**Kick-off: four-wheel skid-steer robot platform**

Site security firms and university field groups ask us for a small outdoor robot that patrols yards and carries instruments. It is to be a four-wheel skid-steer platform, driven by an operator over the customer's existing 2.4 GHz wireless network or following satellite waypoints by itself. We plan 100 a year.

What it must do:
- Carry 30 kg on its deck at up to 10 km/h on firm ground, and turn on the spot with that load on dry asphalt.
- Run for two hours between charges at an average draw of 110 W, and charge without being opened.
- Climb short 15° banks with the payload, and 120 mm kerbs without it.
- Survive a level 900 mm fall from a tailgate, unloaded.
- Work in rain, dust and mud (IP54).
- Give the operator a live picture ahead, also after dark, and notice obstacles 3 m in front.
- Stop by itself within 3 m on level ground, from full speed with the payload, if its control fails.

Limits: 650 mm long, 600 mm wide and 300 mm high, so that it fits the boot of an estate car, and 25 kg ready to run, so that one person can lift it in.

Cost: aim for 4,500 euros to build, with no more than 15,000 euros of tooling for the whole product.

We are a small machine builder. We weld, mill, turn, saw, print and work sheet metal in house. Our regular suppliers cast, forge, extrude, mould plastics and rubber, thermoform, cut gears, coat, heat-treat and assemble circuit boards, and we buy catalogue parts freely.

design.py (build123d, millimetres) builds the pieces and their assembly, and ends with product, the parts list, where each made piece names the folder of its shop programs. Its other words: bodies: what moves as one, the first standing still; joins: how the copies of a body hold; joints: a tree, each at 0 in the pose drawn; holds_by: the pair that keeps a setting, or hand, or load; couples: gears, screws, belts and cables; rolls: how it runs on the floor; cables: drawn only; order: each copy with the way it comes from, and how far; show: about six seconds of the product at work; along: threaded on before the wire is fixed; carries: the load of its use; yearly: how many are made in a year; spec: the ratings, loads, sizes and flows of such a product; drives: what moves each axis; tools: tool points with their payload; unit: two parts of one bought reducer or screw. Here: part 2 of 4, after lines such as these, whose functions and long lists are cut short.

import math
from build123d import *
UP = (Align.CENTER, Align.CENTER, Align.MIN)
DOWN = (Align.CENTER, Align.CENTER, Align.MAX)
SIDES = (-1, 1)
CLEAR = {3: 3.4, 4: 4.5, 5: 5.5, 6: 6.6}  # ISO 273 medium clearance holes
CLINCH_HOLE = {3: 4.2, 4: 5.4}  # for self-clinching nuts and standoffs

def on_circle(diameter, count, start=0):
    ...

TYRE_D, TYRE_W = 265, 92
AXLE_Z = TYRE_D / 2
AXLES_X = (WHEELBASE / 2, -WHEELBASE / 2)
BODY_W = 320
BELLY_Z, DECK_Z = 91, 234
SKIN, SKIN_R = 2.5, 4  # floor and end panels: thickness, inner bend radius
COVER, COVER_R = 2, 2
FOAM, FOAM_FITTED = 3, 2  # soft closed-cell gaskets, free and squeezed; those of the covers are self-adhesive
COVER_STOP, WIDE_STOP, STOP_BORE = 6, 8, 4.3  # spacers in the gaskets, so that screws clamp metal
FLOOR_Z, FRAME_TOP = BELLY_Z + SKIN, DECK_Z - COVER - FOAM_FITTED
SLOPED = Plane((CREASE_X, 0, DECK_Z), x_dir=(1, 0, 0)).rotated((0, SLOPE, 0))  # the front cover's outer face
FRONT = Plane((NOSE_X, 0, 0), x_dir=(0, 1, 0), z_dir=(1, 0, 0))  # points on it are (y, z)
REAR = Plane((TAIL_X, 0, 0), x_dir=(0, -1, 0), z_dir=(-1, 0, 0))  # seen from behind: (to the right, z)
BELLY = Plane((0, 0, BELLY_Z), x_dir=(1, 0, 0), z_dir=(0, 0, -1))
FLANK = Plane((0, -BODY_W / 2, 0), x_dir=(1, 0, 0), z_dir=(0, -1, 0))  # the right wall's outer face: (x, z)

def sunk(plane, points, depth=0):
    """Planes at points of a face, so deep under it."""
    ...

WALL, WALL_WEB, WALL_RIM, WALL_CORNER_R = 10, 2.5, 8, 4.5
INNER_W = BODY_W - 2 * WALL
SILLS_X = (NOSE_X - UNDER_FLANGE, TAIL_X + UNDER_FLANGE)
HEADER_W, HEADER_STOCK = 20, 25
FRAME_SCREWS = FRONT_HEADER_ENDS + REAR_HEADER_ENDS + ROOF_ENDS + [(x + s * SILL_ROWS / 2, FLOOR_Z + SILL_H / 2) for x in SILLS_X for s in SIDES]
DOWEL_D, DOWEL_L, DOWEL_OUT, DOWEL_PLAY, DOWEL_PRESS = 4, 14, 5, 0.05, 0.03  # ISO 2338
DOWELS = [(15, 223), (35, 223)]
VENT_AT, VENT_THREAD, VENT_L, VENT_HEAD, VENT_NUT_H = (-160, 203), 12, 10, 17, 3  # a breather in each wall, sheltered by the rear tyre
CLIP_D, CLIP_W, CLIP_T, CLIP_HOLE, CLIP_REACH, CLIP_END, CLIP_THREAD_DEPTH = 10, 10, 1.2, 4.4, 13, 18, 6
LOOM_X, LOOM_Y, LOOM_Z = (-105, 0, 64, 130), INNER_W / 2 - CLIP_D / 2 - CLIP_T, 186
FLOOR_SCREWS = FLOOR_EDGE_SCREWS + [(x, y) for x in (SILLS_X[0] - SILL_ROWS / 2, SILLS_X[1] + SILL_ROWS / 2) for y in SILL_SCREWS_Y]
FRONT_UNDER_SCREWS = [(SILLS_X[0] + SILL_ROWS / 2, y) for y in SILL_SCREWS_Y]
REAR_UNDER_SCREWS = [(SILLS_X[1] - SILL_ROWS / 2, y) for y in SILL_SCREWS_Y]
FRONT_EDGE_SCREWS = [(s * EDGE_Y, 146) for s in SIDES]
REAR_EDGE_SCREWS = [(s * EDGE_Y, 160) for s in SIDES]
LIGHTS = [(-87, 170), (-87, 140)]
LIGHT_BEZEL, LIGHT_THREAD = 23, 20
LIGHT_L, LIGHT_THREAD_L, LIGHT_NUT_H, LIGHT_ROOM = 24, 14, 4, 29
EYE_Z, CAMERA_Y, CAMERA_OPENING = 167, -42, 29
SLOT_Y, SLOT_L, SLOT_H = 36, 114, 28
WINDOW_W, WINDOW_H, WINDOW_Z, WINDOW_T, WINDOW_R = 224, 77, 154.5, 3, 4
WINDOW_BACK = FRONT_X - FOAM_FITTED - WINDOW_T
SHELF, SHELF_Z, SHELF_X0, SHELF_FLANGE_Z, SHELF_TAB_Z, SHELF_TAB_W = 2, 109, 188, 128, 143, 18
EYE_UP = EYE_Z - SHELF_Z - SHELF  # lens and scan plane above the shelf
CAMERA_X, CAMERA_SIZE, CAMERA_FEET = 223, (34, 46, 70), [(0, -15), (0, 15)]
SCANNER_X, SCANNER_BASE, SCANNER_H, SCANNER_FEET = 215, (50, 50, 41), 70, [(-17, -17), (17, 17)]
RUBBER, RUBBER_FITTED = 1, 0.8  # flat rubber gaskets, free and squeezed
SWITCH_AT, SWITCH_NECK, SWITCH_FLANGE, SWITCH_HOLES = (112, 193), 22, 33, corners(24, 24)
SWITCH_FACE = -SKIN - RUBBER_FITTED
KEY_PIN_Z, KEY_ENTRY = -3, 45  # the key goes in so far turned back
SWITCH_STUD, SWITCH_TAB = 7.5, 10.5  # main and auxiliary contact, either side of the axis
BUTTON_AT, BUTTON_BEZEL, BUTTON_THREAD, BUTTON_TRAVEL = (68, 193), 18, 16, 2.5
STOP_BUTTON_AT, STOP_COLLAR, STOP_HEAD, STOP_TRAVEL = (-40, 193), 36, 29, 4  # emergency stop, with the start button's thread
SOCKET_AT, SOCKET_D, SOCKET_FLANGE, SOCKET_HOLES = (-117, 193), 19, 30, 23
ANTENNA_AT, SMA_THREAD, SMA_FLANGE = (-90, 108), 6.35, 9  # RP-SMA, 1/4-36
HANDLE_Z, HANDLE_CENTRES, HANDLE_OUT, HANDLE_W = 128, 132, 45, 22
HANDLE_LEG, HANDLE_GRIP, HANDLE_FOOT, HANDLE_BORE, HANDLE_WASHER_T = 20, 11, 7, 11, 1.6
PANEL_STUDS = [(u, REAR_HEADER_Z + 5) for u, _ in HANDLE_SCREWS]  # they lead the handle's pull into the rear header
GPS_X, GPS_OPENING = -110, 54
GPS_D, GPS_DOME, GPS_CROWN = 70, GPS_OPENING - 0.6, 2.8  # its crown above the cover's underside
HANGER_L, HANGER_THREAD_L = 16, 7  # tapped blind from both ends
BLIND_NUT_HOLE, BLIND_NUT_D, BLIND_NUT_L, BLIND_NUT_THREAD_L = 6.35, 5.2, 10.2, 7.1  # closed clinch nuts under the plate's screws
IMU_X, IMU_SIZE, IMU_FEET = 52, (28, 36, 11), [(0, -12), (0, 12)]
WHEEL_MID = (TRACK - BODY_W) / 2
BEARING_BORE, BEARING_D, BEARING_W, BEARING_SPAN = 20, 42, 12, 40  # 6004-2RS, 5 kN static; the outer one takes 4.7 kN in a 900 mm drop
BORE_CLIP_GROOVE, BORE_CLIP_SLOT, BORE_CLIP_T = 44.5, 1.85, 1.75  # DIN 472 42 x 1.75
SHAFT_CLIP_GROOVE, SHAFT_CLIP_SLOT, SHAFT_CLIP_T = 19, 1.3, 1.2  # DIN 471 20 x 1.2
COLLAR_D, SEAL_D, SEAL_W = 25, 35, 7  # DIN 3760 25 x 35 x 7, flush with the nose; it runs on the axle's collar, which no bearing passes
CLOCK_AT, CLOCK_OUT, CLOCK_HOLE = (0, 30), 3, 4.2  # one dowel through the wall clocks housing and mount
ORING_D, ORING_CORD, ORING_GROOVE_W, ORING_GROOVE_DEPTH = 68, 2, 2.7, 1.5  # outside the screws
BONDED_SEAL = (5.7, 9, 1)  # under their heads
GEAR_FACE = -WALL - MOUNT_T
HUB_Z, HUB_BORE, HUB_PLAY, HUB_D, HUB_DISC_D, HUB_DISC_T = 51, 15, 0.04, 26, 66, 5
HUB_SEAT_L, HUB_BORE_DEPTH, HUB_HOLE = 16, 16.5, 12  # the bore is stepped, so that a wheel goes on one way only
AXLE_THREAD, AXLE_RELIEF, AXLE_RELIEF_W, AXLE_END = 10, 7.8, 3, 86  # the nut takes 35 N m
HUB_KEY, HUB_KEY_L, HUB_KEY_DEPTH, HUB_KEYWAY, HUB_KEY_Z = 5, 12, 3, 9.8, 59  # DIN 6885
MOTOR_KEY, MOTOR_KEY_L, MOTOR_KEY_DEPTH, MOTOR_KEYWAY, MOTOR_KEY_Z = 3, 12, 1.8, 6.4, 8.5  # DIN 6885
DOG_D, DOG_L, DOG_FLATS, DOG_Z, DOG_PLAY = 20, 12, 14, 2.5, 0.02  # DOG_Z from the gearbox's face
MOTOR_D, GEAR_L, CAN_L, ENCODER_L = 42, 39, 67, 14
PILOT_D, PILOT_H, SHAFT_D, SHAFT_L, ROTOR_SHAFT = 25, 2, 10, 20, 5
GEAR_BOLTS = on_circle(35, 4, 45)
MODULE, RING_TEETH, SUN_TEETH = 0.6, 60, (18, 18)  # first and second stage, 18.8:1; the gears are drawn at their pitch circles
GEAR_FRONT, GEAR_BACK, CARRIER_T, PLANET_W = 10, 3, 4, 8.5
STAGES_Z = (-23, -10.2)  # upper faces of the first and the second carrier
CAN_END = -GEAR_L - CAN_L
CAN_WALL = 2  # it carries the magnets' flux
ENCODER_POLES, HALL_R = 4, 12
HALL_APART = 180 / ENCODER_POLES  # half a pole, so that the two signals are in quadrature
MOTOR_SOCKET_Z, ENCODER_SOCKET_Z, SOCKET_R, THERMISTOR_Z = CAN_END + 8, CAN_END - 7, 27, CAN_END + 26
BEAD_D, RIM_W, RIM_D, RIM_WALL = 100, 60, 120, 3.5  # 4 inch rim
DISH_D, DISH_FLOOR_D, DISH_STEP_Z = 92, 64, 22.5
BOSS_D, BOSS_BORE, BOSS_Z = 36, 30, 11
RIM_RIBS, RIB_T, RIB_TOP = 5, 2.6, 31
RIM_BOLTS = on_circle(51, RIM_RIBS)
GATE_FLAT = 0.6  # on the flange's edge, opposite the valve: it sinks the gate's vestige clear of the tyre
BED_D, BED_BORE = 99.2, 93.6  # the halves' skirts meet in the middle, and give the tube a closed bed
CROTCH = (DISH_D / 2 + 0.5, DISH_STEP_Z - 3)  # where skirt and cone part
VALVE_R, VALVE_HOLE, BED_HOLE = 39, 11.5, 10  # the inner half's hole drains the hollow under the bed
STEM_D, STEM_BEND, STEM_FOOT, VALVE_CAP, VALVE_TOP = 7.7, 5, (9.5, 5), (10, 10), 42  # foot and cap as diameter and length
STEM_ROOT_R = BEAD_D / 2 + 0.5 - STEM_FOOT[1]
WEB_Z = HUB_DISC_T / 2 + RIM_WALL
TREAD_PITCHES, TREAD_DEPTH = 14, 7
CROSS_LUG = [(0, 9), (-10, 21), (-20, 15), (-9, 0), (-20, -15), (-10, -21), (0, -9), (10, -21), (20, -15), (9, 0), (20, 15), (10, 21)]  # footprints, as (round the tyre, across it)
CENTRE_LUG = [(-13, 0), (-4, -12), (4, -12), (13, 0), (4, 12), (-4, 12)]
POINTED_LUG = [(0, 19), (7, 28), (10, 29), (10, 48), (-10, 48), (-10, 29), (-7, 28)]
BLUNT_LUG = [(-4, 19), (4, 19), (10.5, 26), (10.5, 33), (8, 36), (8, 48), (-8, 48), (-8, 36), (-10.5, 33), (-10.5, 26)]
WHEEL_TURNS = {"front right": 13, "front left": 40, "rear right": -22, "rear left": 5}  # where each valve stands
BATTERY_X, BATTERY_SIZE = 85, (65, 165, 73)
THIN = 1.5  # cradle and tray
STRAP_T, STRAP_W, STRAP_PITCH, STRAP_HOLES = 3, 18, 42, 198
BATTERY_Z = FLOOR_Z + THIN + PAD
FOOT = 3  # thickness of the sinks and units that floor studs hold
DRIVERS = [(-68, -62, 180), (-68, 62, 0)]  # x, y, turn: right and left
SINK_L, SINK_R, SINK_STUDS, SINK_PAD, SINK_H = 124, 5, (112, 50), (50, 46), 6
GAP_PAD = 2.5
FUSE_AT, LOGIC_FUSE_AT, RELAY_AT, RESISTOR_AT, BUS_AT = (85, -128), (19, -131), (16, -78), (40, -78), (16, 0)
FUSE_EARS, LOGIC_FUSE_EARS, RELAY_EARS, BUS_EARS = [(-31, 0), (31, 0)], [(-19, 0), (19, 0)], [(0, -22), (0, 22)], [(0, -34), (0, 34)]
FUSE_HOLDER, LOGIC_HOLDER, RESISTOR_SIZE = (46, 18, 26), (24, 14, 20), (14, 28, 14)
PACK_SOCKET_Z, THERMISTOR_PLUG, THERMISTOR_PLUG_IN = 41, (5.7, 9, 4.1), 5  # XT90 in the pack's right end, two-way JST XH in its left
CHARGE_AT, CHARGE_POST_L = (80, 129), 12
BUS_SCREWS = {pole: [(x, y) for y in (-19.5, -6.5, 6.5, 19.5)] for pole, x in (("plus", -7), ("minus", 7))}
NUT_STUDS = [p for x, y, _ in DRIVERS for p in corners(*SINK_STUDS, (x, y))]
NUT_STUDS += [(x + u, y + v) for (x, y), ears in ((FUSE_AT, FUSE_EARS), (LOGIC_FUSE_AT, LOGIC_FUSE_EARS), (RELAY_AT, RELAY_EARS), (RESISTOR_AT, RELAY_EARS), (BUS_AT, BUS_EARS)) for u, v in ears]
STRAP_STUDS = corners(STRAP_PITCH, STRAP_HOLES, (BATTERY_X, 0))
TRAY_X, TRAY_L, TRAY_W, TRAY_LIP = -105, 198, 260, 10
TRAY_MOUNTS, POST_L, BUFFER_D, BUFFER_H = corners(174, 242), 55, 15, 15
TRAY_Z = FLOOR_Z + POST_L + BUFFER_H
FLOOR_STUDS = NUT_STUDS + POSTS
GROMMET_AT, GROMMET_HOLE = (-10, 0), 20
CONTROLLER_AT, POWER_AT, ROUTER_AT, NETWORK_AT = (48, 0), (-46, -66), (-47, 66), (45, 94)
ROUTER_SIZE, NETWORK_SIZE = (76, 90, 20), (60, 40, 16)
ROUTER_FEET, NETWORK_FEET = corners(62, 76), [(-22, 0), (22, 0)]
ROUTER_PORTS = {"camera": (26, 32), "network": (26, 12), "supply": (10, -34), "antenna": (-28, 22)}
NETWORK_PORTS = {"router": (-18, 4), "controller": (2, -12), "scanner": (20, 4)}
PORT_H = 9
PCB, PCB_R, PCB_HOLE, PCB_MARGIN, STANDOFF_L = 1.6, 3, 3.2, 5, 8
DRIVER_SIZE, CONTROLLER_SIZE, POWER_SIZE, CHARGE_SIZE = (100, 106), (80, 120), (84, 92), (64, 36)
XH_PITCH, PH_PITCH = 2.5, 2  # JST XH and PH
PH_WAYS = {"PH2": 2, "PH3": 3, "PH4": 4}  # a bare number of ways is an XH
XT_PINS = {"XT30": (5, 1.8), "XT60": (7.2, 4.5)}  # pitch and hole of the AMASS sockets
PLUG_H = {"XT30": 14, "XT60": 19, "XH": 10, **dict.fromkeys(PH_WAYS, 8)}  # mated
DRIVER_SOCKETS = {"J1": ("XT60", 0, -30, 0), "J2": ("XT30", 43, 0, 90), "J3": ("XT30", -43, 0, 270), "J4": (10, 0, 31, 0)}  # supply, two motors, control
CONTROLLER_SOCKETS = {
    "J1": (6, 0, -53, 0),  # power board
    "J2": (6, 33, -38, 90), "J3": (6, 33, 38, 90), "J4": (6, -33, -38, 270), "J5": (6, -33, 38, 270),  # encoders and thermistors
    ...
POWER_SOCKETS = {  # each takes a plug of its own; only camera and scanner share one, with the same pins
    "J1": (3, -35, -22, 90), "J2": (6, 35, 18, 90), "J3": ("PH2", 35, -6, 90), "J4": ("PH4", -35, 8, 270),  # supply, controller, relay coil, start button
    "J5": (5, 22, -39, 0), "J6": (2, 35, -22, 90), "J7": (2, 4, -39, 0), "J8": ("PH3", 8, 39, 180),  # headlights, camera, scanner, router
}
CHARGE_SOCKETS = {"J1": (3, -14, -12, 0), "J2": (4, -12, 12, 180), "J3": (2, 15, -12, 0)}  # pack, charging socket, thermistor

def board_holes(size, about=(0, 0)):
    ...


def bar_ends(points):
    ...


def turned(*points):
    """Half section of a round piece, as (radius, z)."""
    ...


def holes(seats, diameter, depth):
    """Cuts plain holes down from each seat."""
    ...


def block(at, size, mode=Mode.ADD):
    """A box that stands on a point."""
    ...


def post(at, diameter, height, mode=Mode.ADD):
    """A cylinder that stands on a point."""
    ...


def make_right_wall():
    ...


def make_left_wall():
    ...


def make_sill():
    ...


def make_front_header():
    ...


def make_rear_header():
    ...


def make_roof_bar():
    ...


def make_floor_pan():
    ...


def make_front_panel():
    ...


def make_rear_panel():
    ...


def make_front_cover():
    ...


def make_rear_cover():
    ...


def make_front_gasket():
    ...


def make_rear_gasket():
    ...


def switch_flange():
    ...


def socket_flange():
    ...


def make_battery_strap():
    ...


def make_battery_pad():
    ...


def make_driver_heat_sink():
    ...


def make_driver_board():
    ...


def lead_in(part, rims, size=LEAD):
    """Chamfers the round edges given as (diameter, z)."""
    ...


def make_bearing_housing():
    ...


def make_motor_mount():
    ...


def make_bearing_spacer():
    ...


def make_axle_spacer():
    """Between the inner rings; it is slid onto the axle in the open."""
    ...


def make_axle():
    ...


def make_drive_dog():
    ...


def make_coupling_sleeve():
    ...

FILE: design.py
def make_hub():
    inner = HUB_Z - WHEEL_MID
    with BuildPart() as hub:
        post((0, 0, inner), HUB_D, WEB_Z - inner)
        Cylinder(HUB_DISC_D / 2, HUB_DISC_T)
        Hole(HUB_HOLE / 2)
        post((0, 0, inner), HUB_BORE, HUB_BORE_DEPTH, Mode.SUBTRACT)
        lead_in(hub, [(HUB_D, inner), (HUB_D, WEB_Z), (HUB_DISC_D, -HUB_DISC_T / 2), (HUB_DISC_D, HUB_DISC_T / 2), (HUB_BORE, inner)])
        block((HUB_KEYWAY / 2, 0, inner), (HUB_KEYWAY, HUB_KEY, WEB_Z - inner), Mode.SUBTRACT)
        holes(sunk(Plane.XY.offset(HUB_DISC_T / 2), RIM_BOLTS), CLEAR[5], HUB_DISC_T)
    return hub.part


# Wheel


def make_rim_half():
    bore, back, bead, lip, dish = HUB_D / 2 + 0.1, HUB_DISC_T / 2, BEAD_D / 2, RIM_D / 2, DISH_D / 2
    flange, face = RIM_W / 2, RIM_W / 2 + RIM_WALL
    with BuildPart() as ribs:
        with BuildSketch(Plane.XY.offset(WEB_Z - 1)):
            with PolarLocations(dish / 2 + 8, RIM_RIBS, start_angle=180 / RIM_RIBS):
                Rectangle(dish - 12, RIB_T)
        extrude(amount=RIB_TOP, taper=0.6)
        revolve(turned((BOSS_D / 2 - 1, WEB_Z - 1), (DISH_FLOOR_D / 2 + 1, WEB_Z - 1), (dish + 1, DISH_STEP_Z), (dish + 1, RIB_TOP), (BOSS_D / 2 - 1, BOSS_Z - 1)), Axis.Z, mode=Mode.INTERSECT)
    with BuildPart() as rim:
        with BuildSketch(Plane.XZ) as section:
            Polygon(
                (bore, back), (DISH_FLOOR_D / 2 + 2, back), CROTCH, (BED_BORE / 2, 0), (BED_D / 2, 0), (bead, flange),  # web, cone, bed and bead seat
                (lip - 0.2, flange), (lip, face - 1), (lip - 0.2, face + 1.5), (lip - 3, face + 1.5), (lip - 4, face),  # flange with its raised edge
                (dish + 0.3, face), (dish, DISH_STEP_Z + 1.5), (dish - 2, DISH_STEP_Z), (DISH_FLOOR_D / 2, WEB_Z),  # dish
                (BOSS_D / 2 + 0.1, WEB_Z), (BOSS_D / 2, BOSS_Z), (BOSS_BORE / 2 + 0.1, BOSS_Z), (BOSS_BORE / 2, WEB_Z), (bore + 0.1, WEB_Z),  # boss
                align=None,
            )
            rounds = {
                1: [(BOSS_D / 2, BOSS_Z), (BOSS_BORE / 2, BOSS_Z), (BOSS_D / 2, WEB_Z), (BOSS_BORE / 2, WEB_Z), (DISH_FLOOR_D / 2, WEB_Z), (dish, DISH_STEP_Z + 1.5), (bead, flange), CROTCH],
                1.2: [(lip, face + 1.5), (lip - 3, face + 1.5)],
                2: [(dish, face), (dish - 2, DISH_STEP_Z)],
            }
            for radius, spots in rounds.items():
                fillet([section.vertices().sort_by_distance(spot)[0] for spot in spots], radius)
        revolve(axis=Axis.Z)
        add(ribs.part)
        holes(sunk(Plane.XY.offset(WEB_Z), RIM_BOLTS), CLEAR[5], RIM_WALL)
        holes([(VALVE_R, 0, face)], VALVE_HOLE, face)
        holes([Plane((bead, 0, 0), z_dir=(1, 0, 0))], BED_HOLE, 2 * RIM_WALL)  # half of the stem's hole in the bed
        with BuildSketch(Plane.XZ):  # the gate's flat, drafted both ways like the edge
            flat = GATE_FLAT - lip
            Polygon((-lip, flange), (flat + 0.2, flange), (flat, face - 1), (flat + 0.2, face + 1.5), (-lip, face + 1.5), align=None)
        extrude(amount=lip / 2, both=True, mode=Mode.SUBTRACT)
    return rim.part


CROWN, SIDEWALL = TYRE_D / 2 - TREAD_DEPTH, TYRE_W / 2
CARCASS = [(CROWN, 0), (CROWN - 3.5, 27), (117, 36.5), (108, 42), (90, SIDEWALL - 1), (RIM_D / 2 + 0.5, 33)]  # arcs from the crown to the bead, as (radius, z)
BEAD = [(RIM_D / 2 + 0.5, RIM_W / 2), (BEAD_D / 2, RIM_W / 2), (BEAD_D / 2, 22)]
LINER = [(CROWN - 5, 0), (CROWN - 8, 25), (113, 33), (106, 37.5), (90, 40.5), (61, 22)]
TREAD = [(TYRE_D / 2, 18), (TYRE_D / 2 - 5, 37), (121.5, 40.5), (118, 44), (107, SIDEWALL), (104, 40), (112, 36), (CROWN - 6, 27), (CROWN - 3, 10)]  # the lugs step down the sidewall
SIDEWALL_RINGS = [(73, 40.6), (98, 44)]  # raised beads


def tyre_section(outer, edge, inner):
    """A section that is the same on both sides of the wheel's middle: arcs outside and inside, and straight lines between their ends."""
    with BuildSketch(Plane.XZ) as section:
        with BuildLine():
            for arcs in (outer, inner):
                points = [(r, -z) for r, z in reversed(arcs[1:])] + arcs
                for k in range(0, len(points) - 1, 2):
                    ThreePointArc(*points[k : k + 3])
            for s in SIDES:
                Polyline(*[(r, s * z) for r, z in (outer[-1], *edge, inner[-1])])
        make_face()
    return section.sketch


def make_tyre():
    with BuildPart() as tyre:
        for start, middle, shoulder in ((0.25, CROSS_LUG, POINTED_LUG), (0.75, CENTRE_LUG, BLUNT_LUG)):
            with BuildSketch(*[Plane(Rot(0, 0, 360 * (start + k) / TREAD_PITCHES) * Plane.YZ.offset(100).location) for k in range(TREAD_PITCHES)]):
                Polygon(*middle, align=None)
                for flip in (0, 180):
                    Polygon(*shoulder, align=None, rotation=flip)
        extrude(amount=TYRE_D / 2 - 98)
        revolve(turned(*TREAD, *[(r, -z) for r, z in reversed(TREAD)]), Axis.Z, mode=Mode.INTERSECT)
        revolve(tyre_section(CARCASS, BEAD, LINER), Axis.Z)
        for radius, z in SIDEWALL_RINGS:
            with Locations((0, 0, -z), (0, 0, z)):
                Torus(radius, 1.6)
    return tyre.part


def make_inner_tube():
    def ring(under):
        """The tube's section, so far inside the tyre's liner."""
        line = [(r - under * math.cos(a), z - under * math.sin(a)) for (r, z), a in zip(LINER, map(math.radians, (0, 15, 45, 70, 90, 150)))]
        return tyre_section(line, [], [(BEAD_D / 2 + under, 0), (55 + under, 15)])

    with BuildPart() as tube:
        revolve(ring(0.5), Axis.Z)
        with Locations(Plane.YZ.offset(STEM_ROOT_R)):  # the valve's rubber foot
            Cylinder(STEM_FOOT[0] / 2, STEM_FOOT[1] + 1, align=UP)
        revolve(ring(2), Axis.Z, mode=Mode.SUBTRACT)
    return tube.part


def make_tyre_valve():
    with BuildPart() as valve:
        with BuildLine(Plane.XZ) as stem:
            FilletPolyline((STEM_ROOT_R, 0), (VALVE_R, 0), (VALVE_R, VALVE_TOP - VALVE_CAP[1]), radius=STEM_BEND)
        with BuildSketch(Plane.YZ.offset(STEM_ROOT_R)):
            Circle(STEM_D / 2)
        sweep(path=stem.line)
        post((VALVE_R, 0, VALVE_TOP - VALVE_CAP[1]), *VALVE_CAP)
        fillet(valve.edges().sort_by(Axis.Z)[-1], 1.5)
    return valve.part


# Gearmotor: a 775 motor with a two-stage planetary gearbox and a Hall encoder, bought as one unit


def planets(stage):
    """A carrier with its three planets under it."""
    sun, ring, top = SUN_TEETH[stage] * MODULE, RING_TEETH * MODULE, STAGES_Z[stage]
    post((0, 0, top - CARRIER_T), ring - 3, CARRIER_T)
    for x, y in on_circle((ring + sun) / 2, 3):
        post((x, y, top - CARRIER_T - PLANET_W), (ring - sun) / 2 - 0.1, PLANET_W - 0.5)
        post((x, y, top - CARRIER_T - PLANET_W), 4, PLANET_W)


def make_gearbox_case():
    with BuildPart() as case:
        Cylinder(MOTOR_D / 2, GEAR_L, align=DOWN)
        Cylinder(PILOT_D / 2, PILOT_H, align=UP)
        lead_in(case, [(MOTOR_D, 0), (MOTOR_D, -GEAR_L), (PILOT_D, PILOT_H)])
        holes([(0, 0, -GEAR_FRONT)], RING_TEETH * MODULE, GEAR_L - GEAR_FRONT - GEAR_BACK)
        holes([(0, 0, PILOT_H)], SHAFT_D + 0.06, GEAR_FRONT + PILOT_H)
        post((0, 0, -GEAR_L), 14, GEAR_BACK, Mode.SUBTRACT)
        holes(GEAR_BOLTS, 4, 8)
    return case.part


def make_output_carrier():
    with BuildPart() as output:
        planets(1)
        post((0, 0, STAGES_Z[1]), SHAFT_D, SHAFT_L - STAGES_Z[1])
        lead_in(output, [(SHAFT_D, SHAFT_L)])
        with BuildSketch(Plane.YZ.offset(SHAFT_D / 2 - MOTOR_KEY_DEPTH)):
            with Locations((0, MOTOR_KEY_Z)):
                SlotOverall(MOTOR_KEY_L, MOTOR_KEY, rotation=90)
        extrude(amount=MOTOR_KEY, mode=Mode.SUBTRACT)
    return output.part


def make_first_carrier():
    with BuildPart() as carrier:
        planets(0)
        post((0, 0, STAGES_Z[0]), SUN_TEETH[1] * MODULE - 0.1, PLANET_W)  # the second stage's sun
    return carrier.part


def make_motor_rotor():
    pinion = STAGES_Z[0] - CARRIER_T - PLANET_W
    with BuildPart() as rotor:
        with BuildSketch(Plane.XY.offset(CAN_END + 23)):  # five-slot armature
            Circle(14.5)
            with PolarLocations(14.5, 5):
                Rectangle(8, 2, mode=Mode.SUBTRACT)
        extrude(amount=32)
        post((0, 0, CAN_END + 17), 21, 44)  # winding
        post((0, 0, CAN_END + 4.2), 12, 13)  # commutator
        post((0, 0, CAN_END - 10), ROTOR_SHAFT, pinion - CAN_END + 10)
        post((0, 0, pinion), SUN_TEETH[0] * MODULE - 0.1, PLANET_W - 0.3)  # the first stage's sun
    return rotor.part


def make_motor_stator():
    with BuildPart() as can:
        post((0, 0, CAN_END), MOTOR_D, CAN_L)
        fillet(can.edges().sort_by(Axis.Z)[-1], 1.5)
        post((0, 0, CAN_END + 4), MOTOR_D - 2 * CAN_WALL, CAN_L - 7, Mode.SUBTRACT)
        with BuildSketch(Plane.XY.offset(CAN_END + 21)):  # two magnets
            Circle(MOTOR_D / 2 - 1)
            Circle(15, mode=Mode.SUBTRACT)
            Rectangle(MOTOR_D, 10, mode=Mode.SUBTRACT)
        extrude(amount=36)
        for s in SIDES:
            block((0, s * 13.1, CAN_END + 4), (6, 14, 9))  # brushes in their holders
        with BuildSketch(Plane.YZ):  # vents
            with Locations((0, CAN_END + 12)):
                SlotOverall(14, 5)
        extrude(amount=MOTOR_D, both=True, mode=Mode.SUBTRACT)
        holes([(0, 0, -GEAR_L)], ROTOR_SHAFT + 0.06, CAN_L)
        with Locations((0, SOCKET_R, MOTOR_SOCKET_Z)):  # keyed two-pole socket with its plug
            Box(7, 7, 11, align=(Align.CENTER, Align.MAX, Align.CENTER))
    return can.part


def make_encoder_magnet():
    with BuildPart() as magnet:
        post((0, 0, CAN_END - 10), 20, 3)  # four poles: 150 counts a wheel turn
        holes([(0, 0, CAN_END)], ROTOR_SHAFT, ENCODER_L)
    return magnet.part


def make_encoder():
    with BuildPart() as cap:
        post((0, 0, CAN_END - ENCODER_L), MOTOR_D, ENCODER_L)
        fillet(cap.edges().sort_by(Axis.Z)[0], 2)
        post((0, 0, CAN_END - ENCODER_L + 1.5), MOTOR_D - 3, ENCODER_L - 5.5, Mode.SUBTRACT)  # the Hall board closes it
        holes([(0, 0, CAN_END)], ROTOR_SHAFT + 3, 4)
        with Locations((0, 0, CAN_END - 10)), PolarLocations(HALL_R, 2, angular_range=HALL_APART, endpoint=True):  # Hall sensors
            Box(2.5, 2.5, 6, align=UP)
        with Locations((0, SOCKET_R, ENCODER_SOCKET_Z)):  # keyed six-way socket with its plug
            Box(14, 7.5, 6, align=(Align.CENTER, Align.MAX, Align.CENTER))
    return cap.part


def make_thermistor():
    with BuildPart() as bead:
        with Locations((0, MOTOR_D / 2 + 1, THERMISTOR_Z)):
            Box(5, 3, 10)
        Cylinder(MOTOR_D / 2, 4 * CAN_L, mode=Mode.SUBTRACT)
    return bead.part


# Bearings, seals, clips and keys


def make_inner_ring():
    with BuildPart() as ring:
        Cylinder(27 / 2, BEARING_W, align=UP)
        Hole(BEARING_BORE / 2)
        lead_in(ring, [(BEARING_BORE, 0), (BEARING_BORE, BEARING_W)], 0.3)
    return ring.part


def make_outer_ring():
    with BuildPart() as ring:
        Cylinder(BEARING_D / 2, BEARING_W, align=UP)
        lead_in(ring, [(BEARING_D, 0), (BEARING_D, BEARING_W)], 0.3)
        Hole(27.1 / 2)
        for z in (0, BEARING_W - 0.3):
            post((0, 0, z), 37, 0.3, Mode.SUBTRACT)  # the seals lie below the rings' faces
    return ring.part


def make_shaft_seal():
    r, h, w = COLLAR_D / 2, (SEAL_D - COLLAR_D) / 2, SEAL_W
    case = [(0.93, 0), (1, 0.1), (1, 0.9), (0.93, 1), (0.76, 1), (0.72, 0.95), (0.72, 0.28)]
    lip = [(0.3, 0.28), (0.25, 0.42), (0.3, 0.56), (0.42, 0.66), (0.36, 0.88), (0.23, 0.95), (0, 0.72), (0.205, 0.28), (0, 0.1), (0, 0.04), (0.22, 0)]
    with BuildPart() as seal:
        revolve(turned(*[(r + a * h, b * w) for a, b in case + lip]), Axis.Z)
    return seal.part


def make_o_ring():
    with BuildPart() as ring:
        Torus((ORING_D + ORING_CORD) / 2, ORING_CORD / 2)
    return ring.part


def make_shaft_circlip():
    inner = SHAFT_CLIP_GROOVE / 2
    with BuildPart() as clip:
        with BuildSketch():
            with Locations((0, 0.4)):
                Circle(inner + 2.2)
            with Locations((0, -inner - 1.2)):
                RectangleRounded(12, 5.4, 1)
            Circle(inner, mode=Mode.SUBTRACT)
            Rectangle(4, 2 * inner, align=(Align.CENTER, Align.MAX), mode=Mode.SUBTRACT)
            with Locations(*[(s * 4, -inner - 1.6) for s in SIDES]):
                Circle(1, mode=Mode.SUBTRACT)
        extrude(amount=-SHAFT_CLIP_T)
    return clip.part


def make_bore_circlip():
    outer = BORE_CLIP_GROOVE / 2
    with BuildPart() as clip:
        with BuildSketch():
            Circle(outer)
            with Locations((0, -0.6)):
                Circle(outer - 3.4, mode=Mode.SUBTRACT)
            with Locations((0, -outer)):
                RectangleRounded(19, 13, 1)
            Circle(outer, mode=Mode.INTERSECT)
            Rectangle(8.6, 2 * outer, align=(Align.CENTER, Align.MAX), mode=Mode.SUBTRACT)
            with Locations(*[(s * 6.8, -outer + 4.2) for s in SIDES]):
                Circle(1.25, mode=Mode.SUBTRACT)
        extrude(amount=-BORE_CLIP_T)
    return clip.part


def make_key(size, length):
    with BuildPart() as key:
        with BuildSketch():
            SlotOverall(length, size)
        extrude(amount=size)
        chamfer(key.faces().filter_by(Axis.Z).edges(), 0.2)
    return key.part


# Nose units


def make_headlight():
    with BuildPart() as lamp:
        Cylinder(LIGHT_THREAD / 2, LIGHT_THREAD_L, align=DOWN)
        Cylinder(LIGHT_THREAD / 2 - 1, LIGHT_L, align=DOWN)
        Cylinder(LIGHT_BEZEL / 2, 1.2, align=UP)
        lead_in(lamp, [(LIGHT_BEZEL, 1.2)], 0.6)
        holes([(0, 0, 1.2)], 17.5, 1)
        holes([(0, 0, 0.7)], 19, 0.9)  # the bezel is rolled over the lens
        revolve(turned((0, -0.2), (0, -8), (3.5, -8), (6.5, -4.5), (8.7, -0.2)), Axis.Z, mode=Mode.SUBTRACT)  # reflector
        with Locations((0, 0, -8)):
            Sphere(2.8)  # LED
    return lamp.part


def make_headlight_nut():
    with BuildPart() as nut:
        with BuildSketch():
            RegularPolygon(24 / 2, 6, major_radius=False)
            Circle(LIGHT_THREAD / 2, mode=Mode.SUBTRACT)
        extrude(amount=LIGHT_NUT_H)
    return nut.part


def make_headlight_lens():
    with BuildPart() as lens:
        post((0, 0, -0.2), 19, 0.9)
    return lens.part


def make_camera():
    face = Plane((WINDOW_BACK - 0.5 - CAMERA_X, 0, EYE_UP), z_dir=(1, 0, 0))
    with BuildPart() as camera:
        Box(*CAMERA_SIZE, align=UP)
        fillet(camera.edges().filter_by(Axis.Z), 4)
        with Locations(face):
            Cylinder(CAMERA_OPENING / 2 + 1, 12, align=DOWN)
            Cone(9, CAMERA_OPENING / 2, 8, align=DOWN, mode=Mode.SUBTRACT)
        holes([Plane((x, y, 0), z_dir=(0, 0, -1)) for x, y in CAMERA_FEET], 3, 6)
        for s in SIDES:
            block((-CAMERA_SIZE[0] / 2 - 2, s * 10, CAMERA_SIZE[2] - 12), (8, 12, 10))  # supply and network plugs
    return camera.part


def make_camera_lens():
    with BuildPart() as lens:
        with Locations(Plane((WINDOW_BACK - 8.5 - CAMERA_X, 0, EYE_UP), z_dir=(1, 0, 0))):
            Cylinder(8, 6.5, align=UP)
            with Locations((0, 0, 6.5)):
                Cone(3, 6.5, 1.5, align=DOWN, mode=Mode.SUBTRACT)
    return lens.part

def make_scanner():
    with BuildPart() as base:
        Box(*SCANNER_BASE, align=UP)
        fillet(base.edges().filter_by(Axis.Z), 3)
        holes([Plane((x, y, 0), z_dir=(0, 0, -1)) for x, y in SCANNER_FEET], 3, 6)
        block((12, SCANNER_BASE[1] / 2 + 2, 22), (16, 6, 8))  # keyed plug
    return base.part


def make_scanner_hood():
    with BuildPart() as hood:
        with Locations((0, 0, SCANNER_BASE[2])):
            Cone(22, 20, SCANNER_H - SCANNER_BASE[2], align=UP)
        fillet(hood.edges().sort_by(Axis.Z)[-1], 2)
    return hood.part


# Tail units: z = 0 is the panel's outer face, or for button and socket the face on their seal


def make_main_switch():
    with BuildPart() as switch:
        with BuildSketch(Plane.XY.offset(SWITCH_FACE)):
            add(switch_flange())
        extrude(amount=-6)
        post((0, 0, -30), 28, 30 + SWITCH_FACE)
        post((0, 0, SWITCH_FACE), SWITCH_NECK, 13 - SWITCH_FACE)
        lead_in(switch, [(SWITCH_NECK, 13)], 1)
        holes([(0, 0, 13)], 10.1, 20)
        post((0, 0, KEY_PIN_Z - 1.6), 15, 3.2, Mode.SUBTRACT)  # bayonet groove
        with Locations(Pos(0, 0, KEY_PIN_Z) * Rot(0, 0, -KEY_ENTRY)):
            Box(7.5, 3.6, 20, align=(Align.MIN, Align.CENTER, Align.MIN), mode=Mode.SUBTRACT)
        holes(sunk(Plane.XY, SWITCH_HOLES, -SWITCH_FACE), 4, 6)
        with BuildSketch(Plane.XY.offset(-30)):  # two M6 studs with their nuts
            with Locations((-SWITCH_STUD, 0), (SWITCH_STUD, 0)):
                RegularPolygon(5, 6, major_radius=False, rotation=30)
        extrude(amount=-6)
        for s in SIDES:
            post((s * SWITCH_STUD, 0, -39), 6, 9)
            block((0, s * SWITCH_TAB, -39), (6, 3, 9))  # the auxiliary contact's blades in their sleeves
    return switch.part


def make_switch_key():
    with BuildPart() as key:
        post((0, 0, -6.9), 10, 28)
        with BuildSketch(Plane.XZ):
            with Locations((0, 22)):
                RectangleRounded(28, 16, 3)
        extrude(amount=3, both=True)
        with Locations(Plane((0, 0, KEY_PIN_Z), z_dir=(1, 0, 0))):
            Cylinder(1.5, 7, align=UP)
    return key.part


def make_start_button():
    with BuildPart() as body:
        Cylinder(BUTTON_BEZEL / 2, 2, align=UP)
        lead_in(body, [(BUTTON_BEZEL, 2)], 0.8)
        Cylinder(BUTTON_THREAD / 2, 15, align=DOWN)
        Cylinder(7, 26, align=DOWN)
        for x, y in on_circle(8, 4):
            block((x, y, -33), (0.5, 2.8, 7))
        holes([(0, 0, 2)], 14.4, 0.3)  # green light ring
        holes([(0, 0, 2)], 12.2, 2.6 + BUTTON_TRAVEL)
    return body.part


def make_start_plunger():
    with BuildPart() as plunger:
        post((0, 0, -0.5), 12, 2.8)
        fillet(plunger.edges().sort_by(Axis.Z)[-1], 0.25)
    return plunger.part


def make_start_button_nut():
    with BuildPart() as nut:
        with BuildSketch():
            RegularPolygon(9, 6, major_radius=False)
            Circle(BUTTON_THREAD / 2 + 0.04, mode=Mode.SUBTRACT)
        extrude(amount=-3)
    return nut.part


def make_stop_button():
    with BuildPart() as body:
        Cylinder(STOP_COLLAR / 2, 2, align=UP)
        lead_in(body, [(STOP_COLLAR, 2)], 0.8)
        Cylinder(BUTTON_THREAD / 2, 15, align=DOWN)
        Cylinder(7, 26, align=DOWN)
        for x, y in on_circle(8, 4):  # two opening contacts
            block((x, y, -33), (0.5, 2.8, 7))
        holes([(0, 0, 2)], 12.2, 2.6 + STOP_TRAVEL)
    return body.part


def make_stop_head():
    with BuildPart() as head:
        post((0, 0, -0.5), 12, 8)
        post((0, 0, 7), STOP_HEAD, 10)
        fillet(head.edges().sort_by(Axis.Z)[-1], 3)
    return head.part


def make_charging_socket():
    with BuildPart() as socket:
        extrude(socket_flange(), amount=2)
        post((0, 0, -14), SOCKET_D, 14)
        post((0, 0, 2), 22, 12)
        holes([(0, 0, 14)], 17, 9)
        holes([(x, y, 5) for x, y in on_circle(11, 8) + [(0, 0)]], 1.6, 6)
        block((0, 8, 5), (2, 2, 9))  # key
    return socket.part


def make_socket_cap():
    with BuildPart() as cap:
        post((0, 0, 2), 26, 15)
        lead_in(cap, [(26, 17)], 1)
        post((0, 0, 2), 22, 13, Mode.SUBTRACT)
    return cap.part


def make_antenna_jack():
    with BuildPart() as jack:
        post((0, 0, -SKIN - RUBBER_FITTED), SMA_THREAD, SKIN + RUBBER_FITTED + 9)
        with BuildSketch(Plane.XY.offset(-SKIN - RUBBER_FITTED)):
            RegularPolygon(SMA_FLANGE / 2, 6, major_radius=False)
        extrude(amount=-2)
        post((0, 0, -11), 4, 8)
    return jack.part


def make_antenna():
    knuckle = Plane((0, -6, 26), z_dir=(0, 1, 0))
    with BuildPart() as whip:
        post((0, 0, 3), 9, 23)
        with Locations(knuckle):
            Cylinder(5, 36, align=UP)
            Cone(4.8, 4, 88, align=UP)
        fillet(whip.edges().sort_by(Axis.Y)[-1], 2)
        for up, radius in ((20, 5), (82, 4.1)):  # seams of knuckle and tip
            with Locations(knuckle.offset(up)):
                Torus(radius, 0.4, mode=Mode.SUBTRACT)
        with Locations(Plane((0, 0, 26), z_dir=(1, 0, 0))):  # hinge pin
            Cylinder(1.5, 10.6)
        post((0, 0, 3), SMA_THREAD, 6, Mode.SUBTRACT)
    return whip.part


def make_handle():
    outer, inner, under = (HANDLE_CENTRES + HANDLE_LEG) / 2, (HANDLE_CENTRES - HANDLE_LEG) / 2, HANDLE_OUT - HANDLE_GRIP
    half = [(inner - 10, under), (inner, under - 14), (inner, 0), (outer, 0), (outer, HANDLE_OUT - 25), (outer - 18, HANDLE_OUT)]
    with BuildPart() as handle:
        with BuildSketch(Plane.XZ) as side:
            Polygon(*half, *[(-x, z) for x, z in reversed(half)], align=None)
            fillet(side.vertices().filter_by(lambda corner: corner.Y > 0), 12)
        extrude(amount=HANDLE_W / 2, both=True)
        fillet([e for e in handle.faces().filter_by(Axis.Y).edges() if e.center().Z > 1], 2)
        with Locations(*[(s * HANDLE_CENTRES / 2, 0, HANDLE_OUT) for s in SIDES]):
            CounterBoreHole(CLEAR[6] / 2, HANDLE_BORE / 2, HANDLE_OUT - HANDLE_FOOT)
    return handle.part


def make_breather():
    with BuildPart() as vent:  # z = 0 is the face on its seal
        with BuildSketch():
            RegularPolygon(VENT_HEAD / 2, 6, major_radius=False)
        extrude(amount=3)
        post((0, 0, 3), VENT_HEAD - 1, 3)  # the cap over the membrane
        lead_in(vent, [(VENT_HEAD - 1, 6)], 1)
        Cylinder(VENT_THREAD / 2, VENT_L, align=DOWN)
        holes([(0, 0, 2)], 7, VENT_L + 2)
        with BuildSketch(Plane.XY.offset(3)):  # air slots
            with PolarLocations(VENT_HEAD / 2 - 1, 6):
                Rectangle(5, 3)
        extrude(amount=1, mode=Mode.SUBTRACT)
    return vent.part


# Units inside the body


def unit_case(size, feet, ports=()):
    """A closed case with M3 threads in its underside and plugs standing in its top."""
    with BuildPart() as case:
        Box(*size, align=UP)
        fillet(case.edges().filter_by(Axis.Z), 3)
        for x, y in ports:
            block((x, y, size[2]), (10, 12, PORT_H))
        holes([Plane((x, y, 0), z_dir=(0, 0, -1)) for x, y in feet], 3, 6)
    return case.part


def make_router():
    return unit_case(ROUTER_SIZE, ROUTER_FEET, ROUTER_PORTS.values())


def make_network_module():
    return unit_case(NETWORK_SIZE, NETWORK_FEET, NETWORK_PORTS.values())


def make_inertial_unit():
    return unit_case(IMU_SIZE, IMU_FEET)


def make_satellite_receiver():
    shoulder, dome, crown = HANGER_L - FOAM_FITTED, GPS_DOME / 2, HANGER_L + GPS_CROWN
    with BuildPart() as puck:
        with BuildSketch(Plane.XZ):
            with BuildLine():
                Polyline((dome, crown - 0.8), (dome, shoulder), (GPS_D / 2, shoulder), (GPS_D / 2, 2), (GPS_D / 2 - 2, 0), (0, 0), (0, crown))
                TangentArc((0, crown), (dome, crown - 0.8), tangent=(1, 0))
            make_face()
        revolve(axis=Axis.Z)
        post((0, 0, 0), 3, 6, Mode.SUBTRACT)
    return puck.part


def make_battery():
    with BuildPart() as pack:
        Box(*BATTERY_SIZE, align=UP)
        fillet(pack.edges().filter_by(Axis.Y), 4)
        block((0, -BATTERY_SIZE[1] / 2, PACK_SOCKET_Z), (21.16, 16, 10.2), Mode.SUBTRACT)  # power socket
        block((0, BATTERY_SIZE[1] / 2, PACK_SOCKET_Z), (THERMISTOR_PLUG[0] - 0.04, 2 * THERMISTOR_PLUG_IN, THERMISTOR_PLUG[2]), Mode.SUBTRACT)  # socket of its thermistor
    return pack.part


def make_battery_plug():
    with BuildPart() as plug:
        Box(21.2, 18, 10.2, align=(Align.CENTER, Align.MIN, Align.MIN))
        chamfer(plug.edges().filter_by(Axis.Y).group_by(Axis.X)[-1], 2.5)
    return plug.part


def make_thermistor_plug():
    with BuildPart() as plug:
        Box(*THERMISTOR_PLUG, align=(Align.CENTER, Align.MIN, Align.MIN))
        chamfer(plug.edges().filter_by(Axis.Y).group_by(Axis.Z)[-1], 0.8)
    return plug.part


def eared_base(ears, wide):
    """A foot with a hole for a floor stud at each end."""
    with BuildSketch() as foot:
        SlotCenterPoint((0, 0), ears[1], wide)
        with Locations(*ears):
            Circle(CLEAR[4] / 2, mode=Mode.SUBTRACT)
    return foot.sketch


def make_fuse_holder(size, ears, body, blade, pitch):
    with BuildPart() as holder:
        extrude(eared_base(ears, 14), amount=FOOT)
        block((0, 0, 0), size)
        for s in SIDES:
            block((s * pitch / 2, 0, size[2] - blade[2]), (blade[0], blade[1] - 0.04, blade[2]), Mode.SUBTRACT)
    return holder.part


def make_fuse(size, body, blade, pitch):
    with BuildPart() as fuse:
        block((0, 0, size[2]), body)
        for s in SIDES:
            block((s * pitch / 2, 0, size[2] - blade[2]), blade)
    return fuse.part


RELAY_TABS = {"in": (0, -9), "out": (0, 9), "coil": (-9, 0)}
RELAY_H = 40


def make_power_relay():
    with BuildPart() as relay:
        extrude(eared_base(RELAY_EARS, 14), amount=FOOT)
        block((0, 0, 0), (30, 30, RELAY_H - 10))
        for x, y in RELAY_TABS.values():
            block((x, y, RELAY_H - 10), (7, 6, 10))  # blades in their locking sleeves
    return relay.part


def make_precharge_resistor():
    with BuildPart() as resistor:
        extrude(eared_base(RELAY_EARS, RESISTOR_SIZE[0]), amount=FOOT)
        block((0, 0, 0), RESISTOR_SIZE)
        chamfer(resistor.edges().filter_by(Axis.Y).group_by(Axis.Z)[-1], 3)
    return resistor.part


BUS_H = 19


def make_bus_block():
    with BuildPart() as body:
        extrude(eared_base(BUS_EARS, 14), amount=FOOT)
        block((0, 0, 0), (28, 54, BUS_H - 6))
        block((0, 0, 0), (2, 54, BUS_H + 3))  # barrier between the poles
    return body.part


def make_bus_bar():
    with BuildPart() as bar:
        block((0, 0, BUS_H - 6), (10, 50, 3))
        for _, y in BUS_SCREWS["plus"]:
            post((0, y, BUS_H - 3), 8, 3)  # screw heads on the ring terminals
    return bar.part


def make_gap_pad():
    with BuildPart() as pad:
        with BuildSketch():
            RectangleRounded(*SINK_PAD, SINK_R)
        extrude(amount=GAP_PAD)
    return pad.part


def make_xh_plug(ways):
    """A JST XH header with its plug in it."""
    long = (ways - 1) * XH_PITCH
    with BuildPart() as plug:
        block((0, -0.5, 0), (long + 4.9, 5.75, 7))
        block((0, -0.3, 7), (long + 3.2, 4.1, PLUG_H["XH"] - 7))
        for s in SIDES:
            block((s * long / 2, 2.375, 2), (1.5, 1.2, 5), Mode.SUBTRACT)  # keyways
    return plug.part


def make_ph_plug(kind):
    """A JST PH header with its plug in it."""
    long = (PH_WAYS[kind] - 1) * PH_PITCH
    with BuildPart() as plug:
        block((0, -0.55, 0), (long + 3.9, 4.5, 6))
        block((0, -0.55, 6), (long + 3.8, 3.4, PLUG_H[kind] - 6))
        block((0, 1.7, 2), (long - 1, 1, 4), Mode.SUBTRACT)  # keyway
    return plug.part


def make_xt_plug(kind):
    """An XT30 or XT60 board socket with its plug in it."""
    long, wide = {"XT30": (10.2, 5.2), "XT60": (15.6, 8.2)}[kind]
    with BuildPart() as plug:
        Box(long, wide, PLUG_H[kind], align=UP)
        chamfer(plug.edges().filter_by(Axis.Z).group_by(Axis.X)[0], wide / 3)
    return plug.part


def make_grommet():
    with BuildPart() as grommet:
        for z in (-2, THIN):
            post((0, 0, z), GROMMET_HOLE + 5, 2)
        fillet(grommet.edges(), 0.8)
        post((0, 0, 0), GROMMET_HOLE, THIN)
        Hole(15 / 2)
    return grommet.part


def make_p_clip():
    loop, bend = (CLIP_D + CLIP_T) / 2, 1 + CLIP_T / 2
    middle, upper = loop + CLIP_T / 2, 1.5 * CLIP_T + 0.02
    fall = math.asin((middle - upper - bend) / (loop + bend))
    knee, turn = (loop + bend) * math.cos(fall), math.degrees(fall)
    with BuildPart() as band:
        with BuildLine(Plane.XZ) as path:
            Line((CLIP_END, CLIP_T / 2), (0, CLIP_T / 2))
            CenterArc((0, middle), loop, -90, -270 - turn)
            CenterArc((knee, upper + bend), bend, 180 - turn, 90 + turn)
            Line((knee, upper), (CLIP_END, upper))
        with BuildSketch(Plane((CLIP_END, 0, CLIP_T / 2), x_dir=(0, 1, 0), z_dir=(-1, 0, 0))):
            Rectangle(CLIP_W, CLIP_T)
        sweep(path=path.line)
        post((CLIP_REACH, 0, 0), CLIP_HOLE, 3 * CLIP_T, Mode.SUBTRACT)
        fillet(band.edges().filter_by(Axis.Z).group_by(Axis.X)[-1], 4)
    return band.part


def make_rubber_mount():
    with BuildPart() as mount:
        Cylinder(BUFFER_D / 2, BUFFER_H, align=UP)
        Cylinder(4 / 2, 10, align=DOWN)
        holes([(0, 0, BUFFER_H)], 4, 5.5)
    return mount.part


# Fasteners


def key_socket(top, flats, depth):
    with BuildSketch(Plane.XY.offset(top - depth)) as hexagon:
        RegularPolygon(flats / 2, 6, major_radius=False)
    return hexagon.sketch


def shank(thread, length):
    revolve(turned((0, 0), (0, -length), (0.38 * thread, -length), (thread / 2, 0.12 * thread - length), (thread / 2, 0)), Axis.Z)


def make_button_screw(thread, length):
    head, high, flats = 1.9 * thread, 0.55 * thread, {3: 2, 4: 2.5, 5: 3, 6: 4}[thread]
    with BuildPart() as screw:
        with BuildSketch(Plane.XZ):
            with BuildLine():
                Polyline((0.39 * thread, high), (0, high), (0, 0), (head / 2, 0), (head / 2, 0.15 * high))
                RadiusArc((0.39 * thread, high), (head / 2, 0.15 * high), 1.1 * thread)
            make_face()
        revolve(axis=Axis.Z)
        shank(thread, length)
        extrude(key_socket(high, flats, 0.6 * high), amount=high, mode=Mode.SUBTRACT)
    return screw.part


def make_cap_screw(thread, length):
    head = {4: 7, 5: 8.5, 6: 10}[thread]
    with BuildPart() as screw:
        Cylinder(head / 2, thread, align=UP)
        lead_in(screw, [(head, thread)], 0.1 * thread)
        shank(thread, length)
        extrude(key_socket(thread, thread - 1, 0.55 * thread), amount=thread, mode=Mode.SUBTRACT)
    return screw.part


def make_countersunk_screw(thread, length):
    with BuildPart() as screw:
        Cone(thread / 2, 1.12 * thread, 0.62 * thread, align=DOWN)
        shank(thread, length)
        extrude(key_socket(0, {3: 2, 4: 2.5}[thread], 0.4 * thread), amount=thread, mode=Mode.SUBTRACT)
    return screw.part


def make_hexagon(thread, flats, high, tapped_depth=None):
    """A plain nut, or a standoff that is tapped from both ends."""
    with BuildPart() as nut:
        with BuildSketch():
            RegularPolygon(flats / 2, 6, major_radius=False, rotation=30)
        extrude(amount=high)
        revolve(turned((0, 0), (0.5 * flats, 0), (0.6 * flats, 0.03 * flats), (0.6 * flats, high - 0.03 * flats), (0.5 * flats, high), (0, high)), Axis.Z, mode=Mode.INTERSECT)
        for top in {high, tapped_depth or high}:
            holes([(0, 0, top)], thread, tapped_depth or high)
    return nut.part


def make_lock_nut(thread):
    flats, body, high = {4: (7, 3.2, 5), 6: (10, 5.2, 7), 10: (16, 8.4, 11.4)}[thread]
    with BuildPart() as nut:
        add(make_hexagon(thread, flats, body))
        with Locations((0, 0, body)):
            Cone(0.47 * flats, 0.4 * flats, high - body, align=UP)
        Hole(thread / 2)
    return nut.part


def make_flange_nut():
    with BuildPart() as nut:
        add(make_hexagon(5, 8, 5))
        revolve(turned((2.5, 0), (5.9, 0), (5.9, 1), (4, 1.8), (3.8, 5), (3.3, 7.1), (2.5, 7.1)), Axis.Z)  # flange and nylon insert
    return nut.part


def make_ring(bore, outside, high):
    """A washer, a spacer or a clinch standoff."""
    with BuildPart() as ring:
        Cylinder(outside / 2, high, align=UP)
        Hole(bore / 2)
    return ring.part


def make_clinch_nut(thread):
    body, high = {3: (6.3, 1.5), 4: (7.9, 2)}[thread]
    with BuildPart() as nut:
        Cylinder(body / 2, high, align=UP)
        Cylinder(CLINCH_HOLE[thread] / 2, 0.9, align=DOWN)
        Hole(thread / 2)
    return nut.part


def make_blind_nut():
    with BuildPart() as nut:
        add(make_clinch_nut(4))
        Cylinder(BLIND_NUT_HOLE / 2, 0.9, align=DOWN)
        Cylinder(BLIND_NUT_D / 2, BLIND_NUT_L, align=UP)
        post((0, 0, -0.9), 4, BLIND_NUT_THREAD_L, Mode.SUBTRACT)
    return nut.part


def make_set_screw(thread, length):
    with BuildPart() as screw:
        shank(thread, length)
        extrude(key_socket(0, thread / 2, thread / 2), amount=thread, mode=Mode.SUBTRACT)
    return screw.part


def make_pin(diameter, length, ends):
    """A dowel or a clinch stud, chamfered at the heights given."""
    with BuildPart() as pin:
        Cylinder(diameter / 2, length, align=UP)
        lead_in(pin, [(diameter, z) for z in ends], 0.4)
    return pin.part


# Places


def places(plane, points, depth=0, flip=False):
    return [(seat.reverse() if flip else seat).location for seat in sunk(plane, points, depth)]


def level(z):
    return Plane.XY.offset(z)


WHEELS = list(WHEEL_TURNS)
WHEEL_SPOTS = [(x, s) for x in AXLES_X for s in SIDES]
JOINTS = [Pos(x, s * BODY_W / 2, AXLE_Z) * Rot(-90 * s, 0, 0) * Rot(0, 0, 90 + 90 * s) for x, s in WHEEL_SPOTS]  # z points out, y up
SPINS = [joint * Rot(0, 0, turn) for joint, turn in zip(JOINTS, WHEEL_TURNS.values())]
MIDS = [spin * Pos(0, 0, WHEEL_MID) for spin in SPINS]
MOTORS = [joint * Pos(0, 0, GEAR_FACE) * Rot(0, 0, 0 if x > 0 else 90 * s) for joint, (x, s) in zip(JOINTS, WHEEL_SPOTS)]  # sockets up in front, forward at the rear
OUTPUTS = [spin * Pos(0, 0, GEAR_FACE) for spin in SPINS]
SINKS = [Pos(x, y, FLOOR_Z) * Rot(0, 0, turn) for x, y, turn in DRIVERS]
DRIVER_PLACES = [sink * Pos(0, 0, STANDOFF_L) for sink in SINKS]
TRAY = Pos(TRAY_X, 0, TRAY_Z)
CONTROLLER, POWER = TRAY * Pos(*CONTROLLER_AT, STANDOFF_L), TRAY * Pos(*POWER_AT, STANDOFF_L)
ROUTER, NETWORK = TRAY * Pos(*ROUTER_AT, THIN), TRAY * Pos(*NETWORK_AT, THIN)
GPS = Pos(GPS_X, 0, DECK_Z - COVER - HANGER_L)
CAMERA, SCANNER = Pos(CAMERA_X, CAMERA_Y, SHELF_Z + SHELF), Pos(SCANNER_X, SLOT_Y, SHELF_Z + SHELF)
SWITCH, ANTENNA, BUTTON, SOCKET, STOP_BUTTON = places(REAR, [SWITCH_AT, ANTENNA_AT]) + places(REAR, [BUTTON_AT, SOCKET_AT, STOP_BUTTON_AT], -RUBBER_FITTED)
LAMPS, UNDER_RIM = places(FRONT, LIGHTS, -RUBBER_FITTED), Pos(0, 0, -(RUBBER + RUBBER_FITTED) / 2)
FUSE, LOGIC_FUSE, RELAY, RESISTOR, BUS = (Pos(*at, FLOOR_Z) for at in (FUSE_AT, LOGIC_FUSE_AT, RELAY_AT, RESISTOR_AT, BUS_AT))
CHARGE_BOARD = Pos(*CHARGE_AT, FLOOR_Z + CHARGE_POST_L)
VENTS = places(FLANK, [VENT_AT], -RUBBER_FITTED) + places(FLANK, [VENT_AT], BODY_W + RUBBER_FITTED, flip=True)
CLIPS = [Plane((x, s * INNER_W / 2, LOOM_Z), x_dir=(0, 0, 1), z_dir=(0, -s, 0)).location for s in SIDES for x in LOOM_X]
POWER_PLUG = Pos(BATTERY_X, 0, BATTERY_Z) * Rot(0, 0, 180) * Pos(0, BATTERY_SIZE[1] / 2 - 8, PACK_SOCKET_Z)
PACK_THERMISTOR = Pos(BATTERY_X, BATTERY_SIZE[1] / 2 - THERMISTOR_PLUG_IN, BATTERY_Z + PACK_SOCKET_Z)
BOARDS = {"Driver board-1": (DRIVER_PLACES[0], DRIVER_SOCKETS), "Driver board-2": (DRIVER_PLACES[1], DRIVER_SOCKETS), "Controller board-1": (CONTROLLER, CONTROLLER_SOCKETS), "Power board-1": (POWER, POWER_SOCKETS), "Charge board-1": (CHARGE_BOARD, CHARGE_SOCKETS)}
BOARD_SCREWS = [place * Pos(x, y, PCB) for (place, _), size in zip(BOARDS.values(), (DRIVER_SIZE, DRIVER_SIZE, CONTROLLER_SIZE, POWER_SIZE, CHARGE_SIZE)) for x, y in board_holes(size)]
PLUG_NAMES = {"XT30": "Motor plug", "XT60": "Driver supply plug", 2: "Two-way plug", 3: "Three-way plug", 4: "Four-way plug", 5: "Five-way plug", 6: "Six-way plug", 10: "Ten-way plug"}
PLUG_NAMES |= {"PH2": "Small two-way plug", "PH3": "Small three-way plug", "PH4": "Small four-way plug"}
PLUGS = {kind: [(board, place * Pos(x, y, PCB) * Rot(0, 0, turn)) for board, (place, sockets) in BOARDS.items() for k, x, y, turn in sockets.values() if k == kind] for kind in PLUG_NAMES}
FLIP, RADIAL = Rot(180, 0, 0), Rot(0, 90, 0)
WASHER_T, CLIP_WASHER_T, CLIP_GRIP = 2, 0.8, 2 * CLIP_T + 0.02

if __name__ == "__main__":
    sill, dowel, clocking_dowel = make_sill(), *(make_pin(DOWEL_D, length, (0, length)) for length in (DOWEL_L, WALL + 2 * CLOCK_OUT))
    stud, strap_stud, panel_stud = (make_pin(4, length, (length,)) for length in (12, 15, 30))
    p_clip, charge_stud, charge_post = make_p_clip(), make_pin(3, 8, (8,)), make_hexagon(3, 5.5, CHARGE_POST_L)
    breather, breather_seal, breather_nut = make_breather(), make_ring(VENT_THREAD, VENT_HEAD - 1, RUBBER), make_hexagon(VENT_THREAD, 15, VENT_NUT_H)
    dog, sleeve, dog_screw = make_drive_dog(), make_coupling_sleeve(), make_set_screw(4, (DOG_D - SHAFT_D) / 2)
    cover_stop, window_spacer = make_ring(STOP_BORE, COVER_STOP, FOAM_FITTED), make_ring(STOP_BORE, WIDE_STOP, FOAM_FITTED + WINDOW_T)
    housing, mount, spacer, axle_spacer, axle, hub = make_bearing_housing(), make_motor_mount(), make_bearing_spacer(), make_axle_spacer(), make_axle(), make_hub()
    inner_ring, outer_ring, seal, o_ring = make_inner_ring(), make_outer_ring(), make_shaft_seal(), make_o_ring()
    shaft_clip, bore_clip, hub_key, motor_key = make_shaft_circlip(), make_bore_circlip(), make_key(HUB_KEY, HUB_KEY_L), make_key(MOTOR_KEY, MOTOR_KEY_L)
    gear_case, output, first_carrier, rotor, stator = make_gearbox_case(), make_output_carrier(), make_first_carrier(), make_motor_rotor(), make_motor_stator()
    magnet, encoder, thermistor = make_encoder_magnet(), make_encoder(), make_thermistor()
    rim, tyre, tube, valve = make_rim_half(), make_tyre(), make_inner_tube(), make_tyre_valve()
    rim_nut, wheel_nut, wheel_washer = make_flange_nut(), make_lock_nut(AXLE_THREAD), make_ring(10.5, 20, WASHER_T)
    sink, gap_pad, driver, standoff = make_driver_heat_sink(), make_gap_pad(), make_driver_board(), make_ring(3, CLINCH_HOLE[3], STANDOFF_L)
    strap, pad, bus_bar = make_battery_strap(), make_battery_pad(), make_bus_bar()
    tray_post, rubber_mount, hanger = make_hexagon(4, 7, POST_L, 12), make_rubber_mount(), make_hexagon(3, 5.5, HANGER_L, HANGER_THREAD_L)
    light, lens, light_nut, light_seal = make_headlight(), make_headlight_lens(), make_headlight_nut(), make_ring(LIGHT_THREAD, LIGHT_BEZEL, RUBBER)
    plugs = {kind: make_xt_plug(kind) if kind in XT_PINS else make_ph_plug(kind) if kind in PH_WAYS else make_xh_plug(kind) for kind in PLUG_NAMES}
    m3x6, m3x8, m4x6, m4x8, m4x10, m4x12, m4x16, m5x20 = (make_button_screw(*size) for size in ((3, 6), (3, 8), (4, 6), (4, 8), (4, 10), (4, 12), (4, 16), (5, 20)))
    cap_m4x20, cap_m5x16, cap_m6x20 = (make_cap_screw(*size) for size in ((4, 20), (5, 16), (6, 20)))
    flush_m3x6, flush_m3x8, flush_m3x10, flush_m4x20 = (make_countersunk_screw(*size) for size in ((3, 6), (3, 8), (3, 10), (4, 20)))
    lock_nut, handle_nut, clinch_m3, clinch_m4, blind_nut = make_lock_nut(4), make_lock_nut(6), make_clinch_nut(3), make_clinch_nut(4), make_blind_nut()
    handle_washer, clip_washer, bonded_seal = make_ring(6.4, 18, HANDLE_WASHER_T), make_ring(4.3, 9, CLIP_WASHER_T), make_ring(*BONDED_SEAL)

    assembly = Compound(children=[
        Location() * make_right_wall(),  # Right wall-1
        Location() * make_left_wall(),  # Left wall-1
        *[Pos(x, 0, FLOOR_Z) * sill for x in SILLS_X],  # Sill
        Location() * make_front_header(),  # Front header-1
        Location() * make_rear_header(),  # Rear header-1
        Location() * make_roof_bar(),  # Roof bar-1
        *[seat.location * Pos(0, 0, DOWEL_OUT - DOWEL_L) * dowel for seat in bar_ends(DOWELS)],  # Dowel
        *[p * flush_m4x20 for p in places(FLANK, FRAME_SCREWS) + places(FLANK, FRAME_SCREWS, BODY_W, flip=True)],  # Frame screw
        *[p * breather for p in VENTS],  # Breather
        *[p * UNDER_RIM * breather_seal for p in VENTS],  # Breather seal
        *[p * Pos(0, 0, -RUBBER_FITTED - WALL_WEB - VENT_NUT_H) * breather_nut for p in VENTS],  # Breather nut
        Pos(0, 0, BELLY_Z) * make_floor_pan(),  # Floor pan-1
        *[p * m4x10 for p in places(BELLY, FLOOR_SCREWS + FRONT_UNDER_SCREWS + REAR_UNDER_SCREWS)],  # Belly screw
        *[Pos(x, y, BELLY_Z) * stud for x, y in FLOOR_STUDS],  # Floor stud
        *[Pos(x, y, FLOOR_Z + FOOT) * lock_nut for x, y in NUT_STUDS],  # Stud nut
        *[Pos(x, y, BELLY_Z) * strap_stud for x, y in STRAP_STUDS],  # Strap stud
        *[Pos(x, y, FLOOR_Z + THIN + STRAP_T) * lock_nut for x, y in STRAP_STUDS],  # Strap nut
        Location() * make_front_panel(),  # Front panel-1
        Location() * make_rear_panel(),  # Rear panel-1
        *[p * m4x10 for p in places(FRONT, FRONT_EDGE_SCREWS) + places(REAR, REAR_EDGE_SCREWS)],  # Panel screw
        *[p * panel_stud for p in places(REAR, PANEL_STUDS, flip=True)],  # Panel stud
        *[p * lock_nut for p in places(REAR, PANEL_STUDS, SKIN + HEADER_W, flip=True)],  # Panel nut
        Location() * make_front_cover(),  # Front cover-1
        Location() * make_rear_cover(),  # Rear cover-1
        SLOPED.offset(-COVER - FOAM_FITTED).location * make_front_gasket(),  # Front gasket-1
        Pos(0, 0, FRAME_TOP) * make_rear_gasket(),  # Rear gasket-1
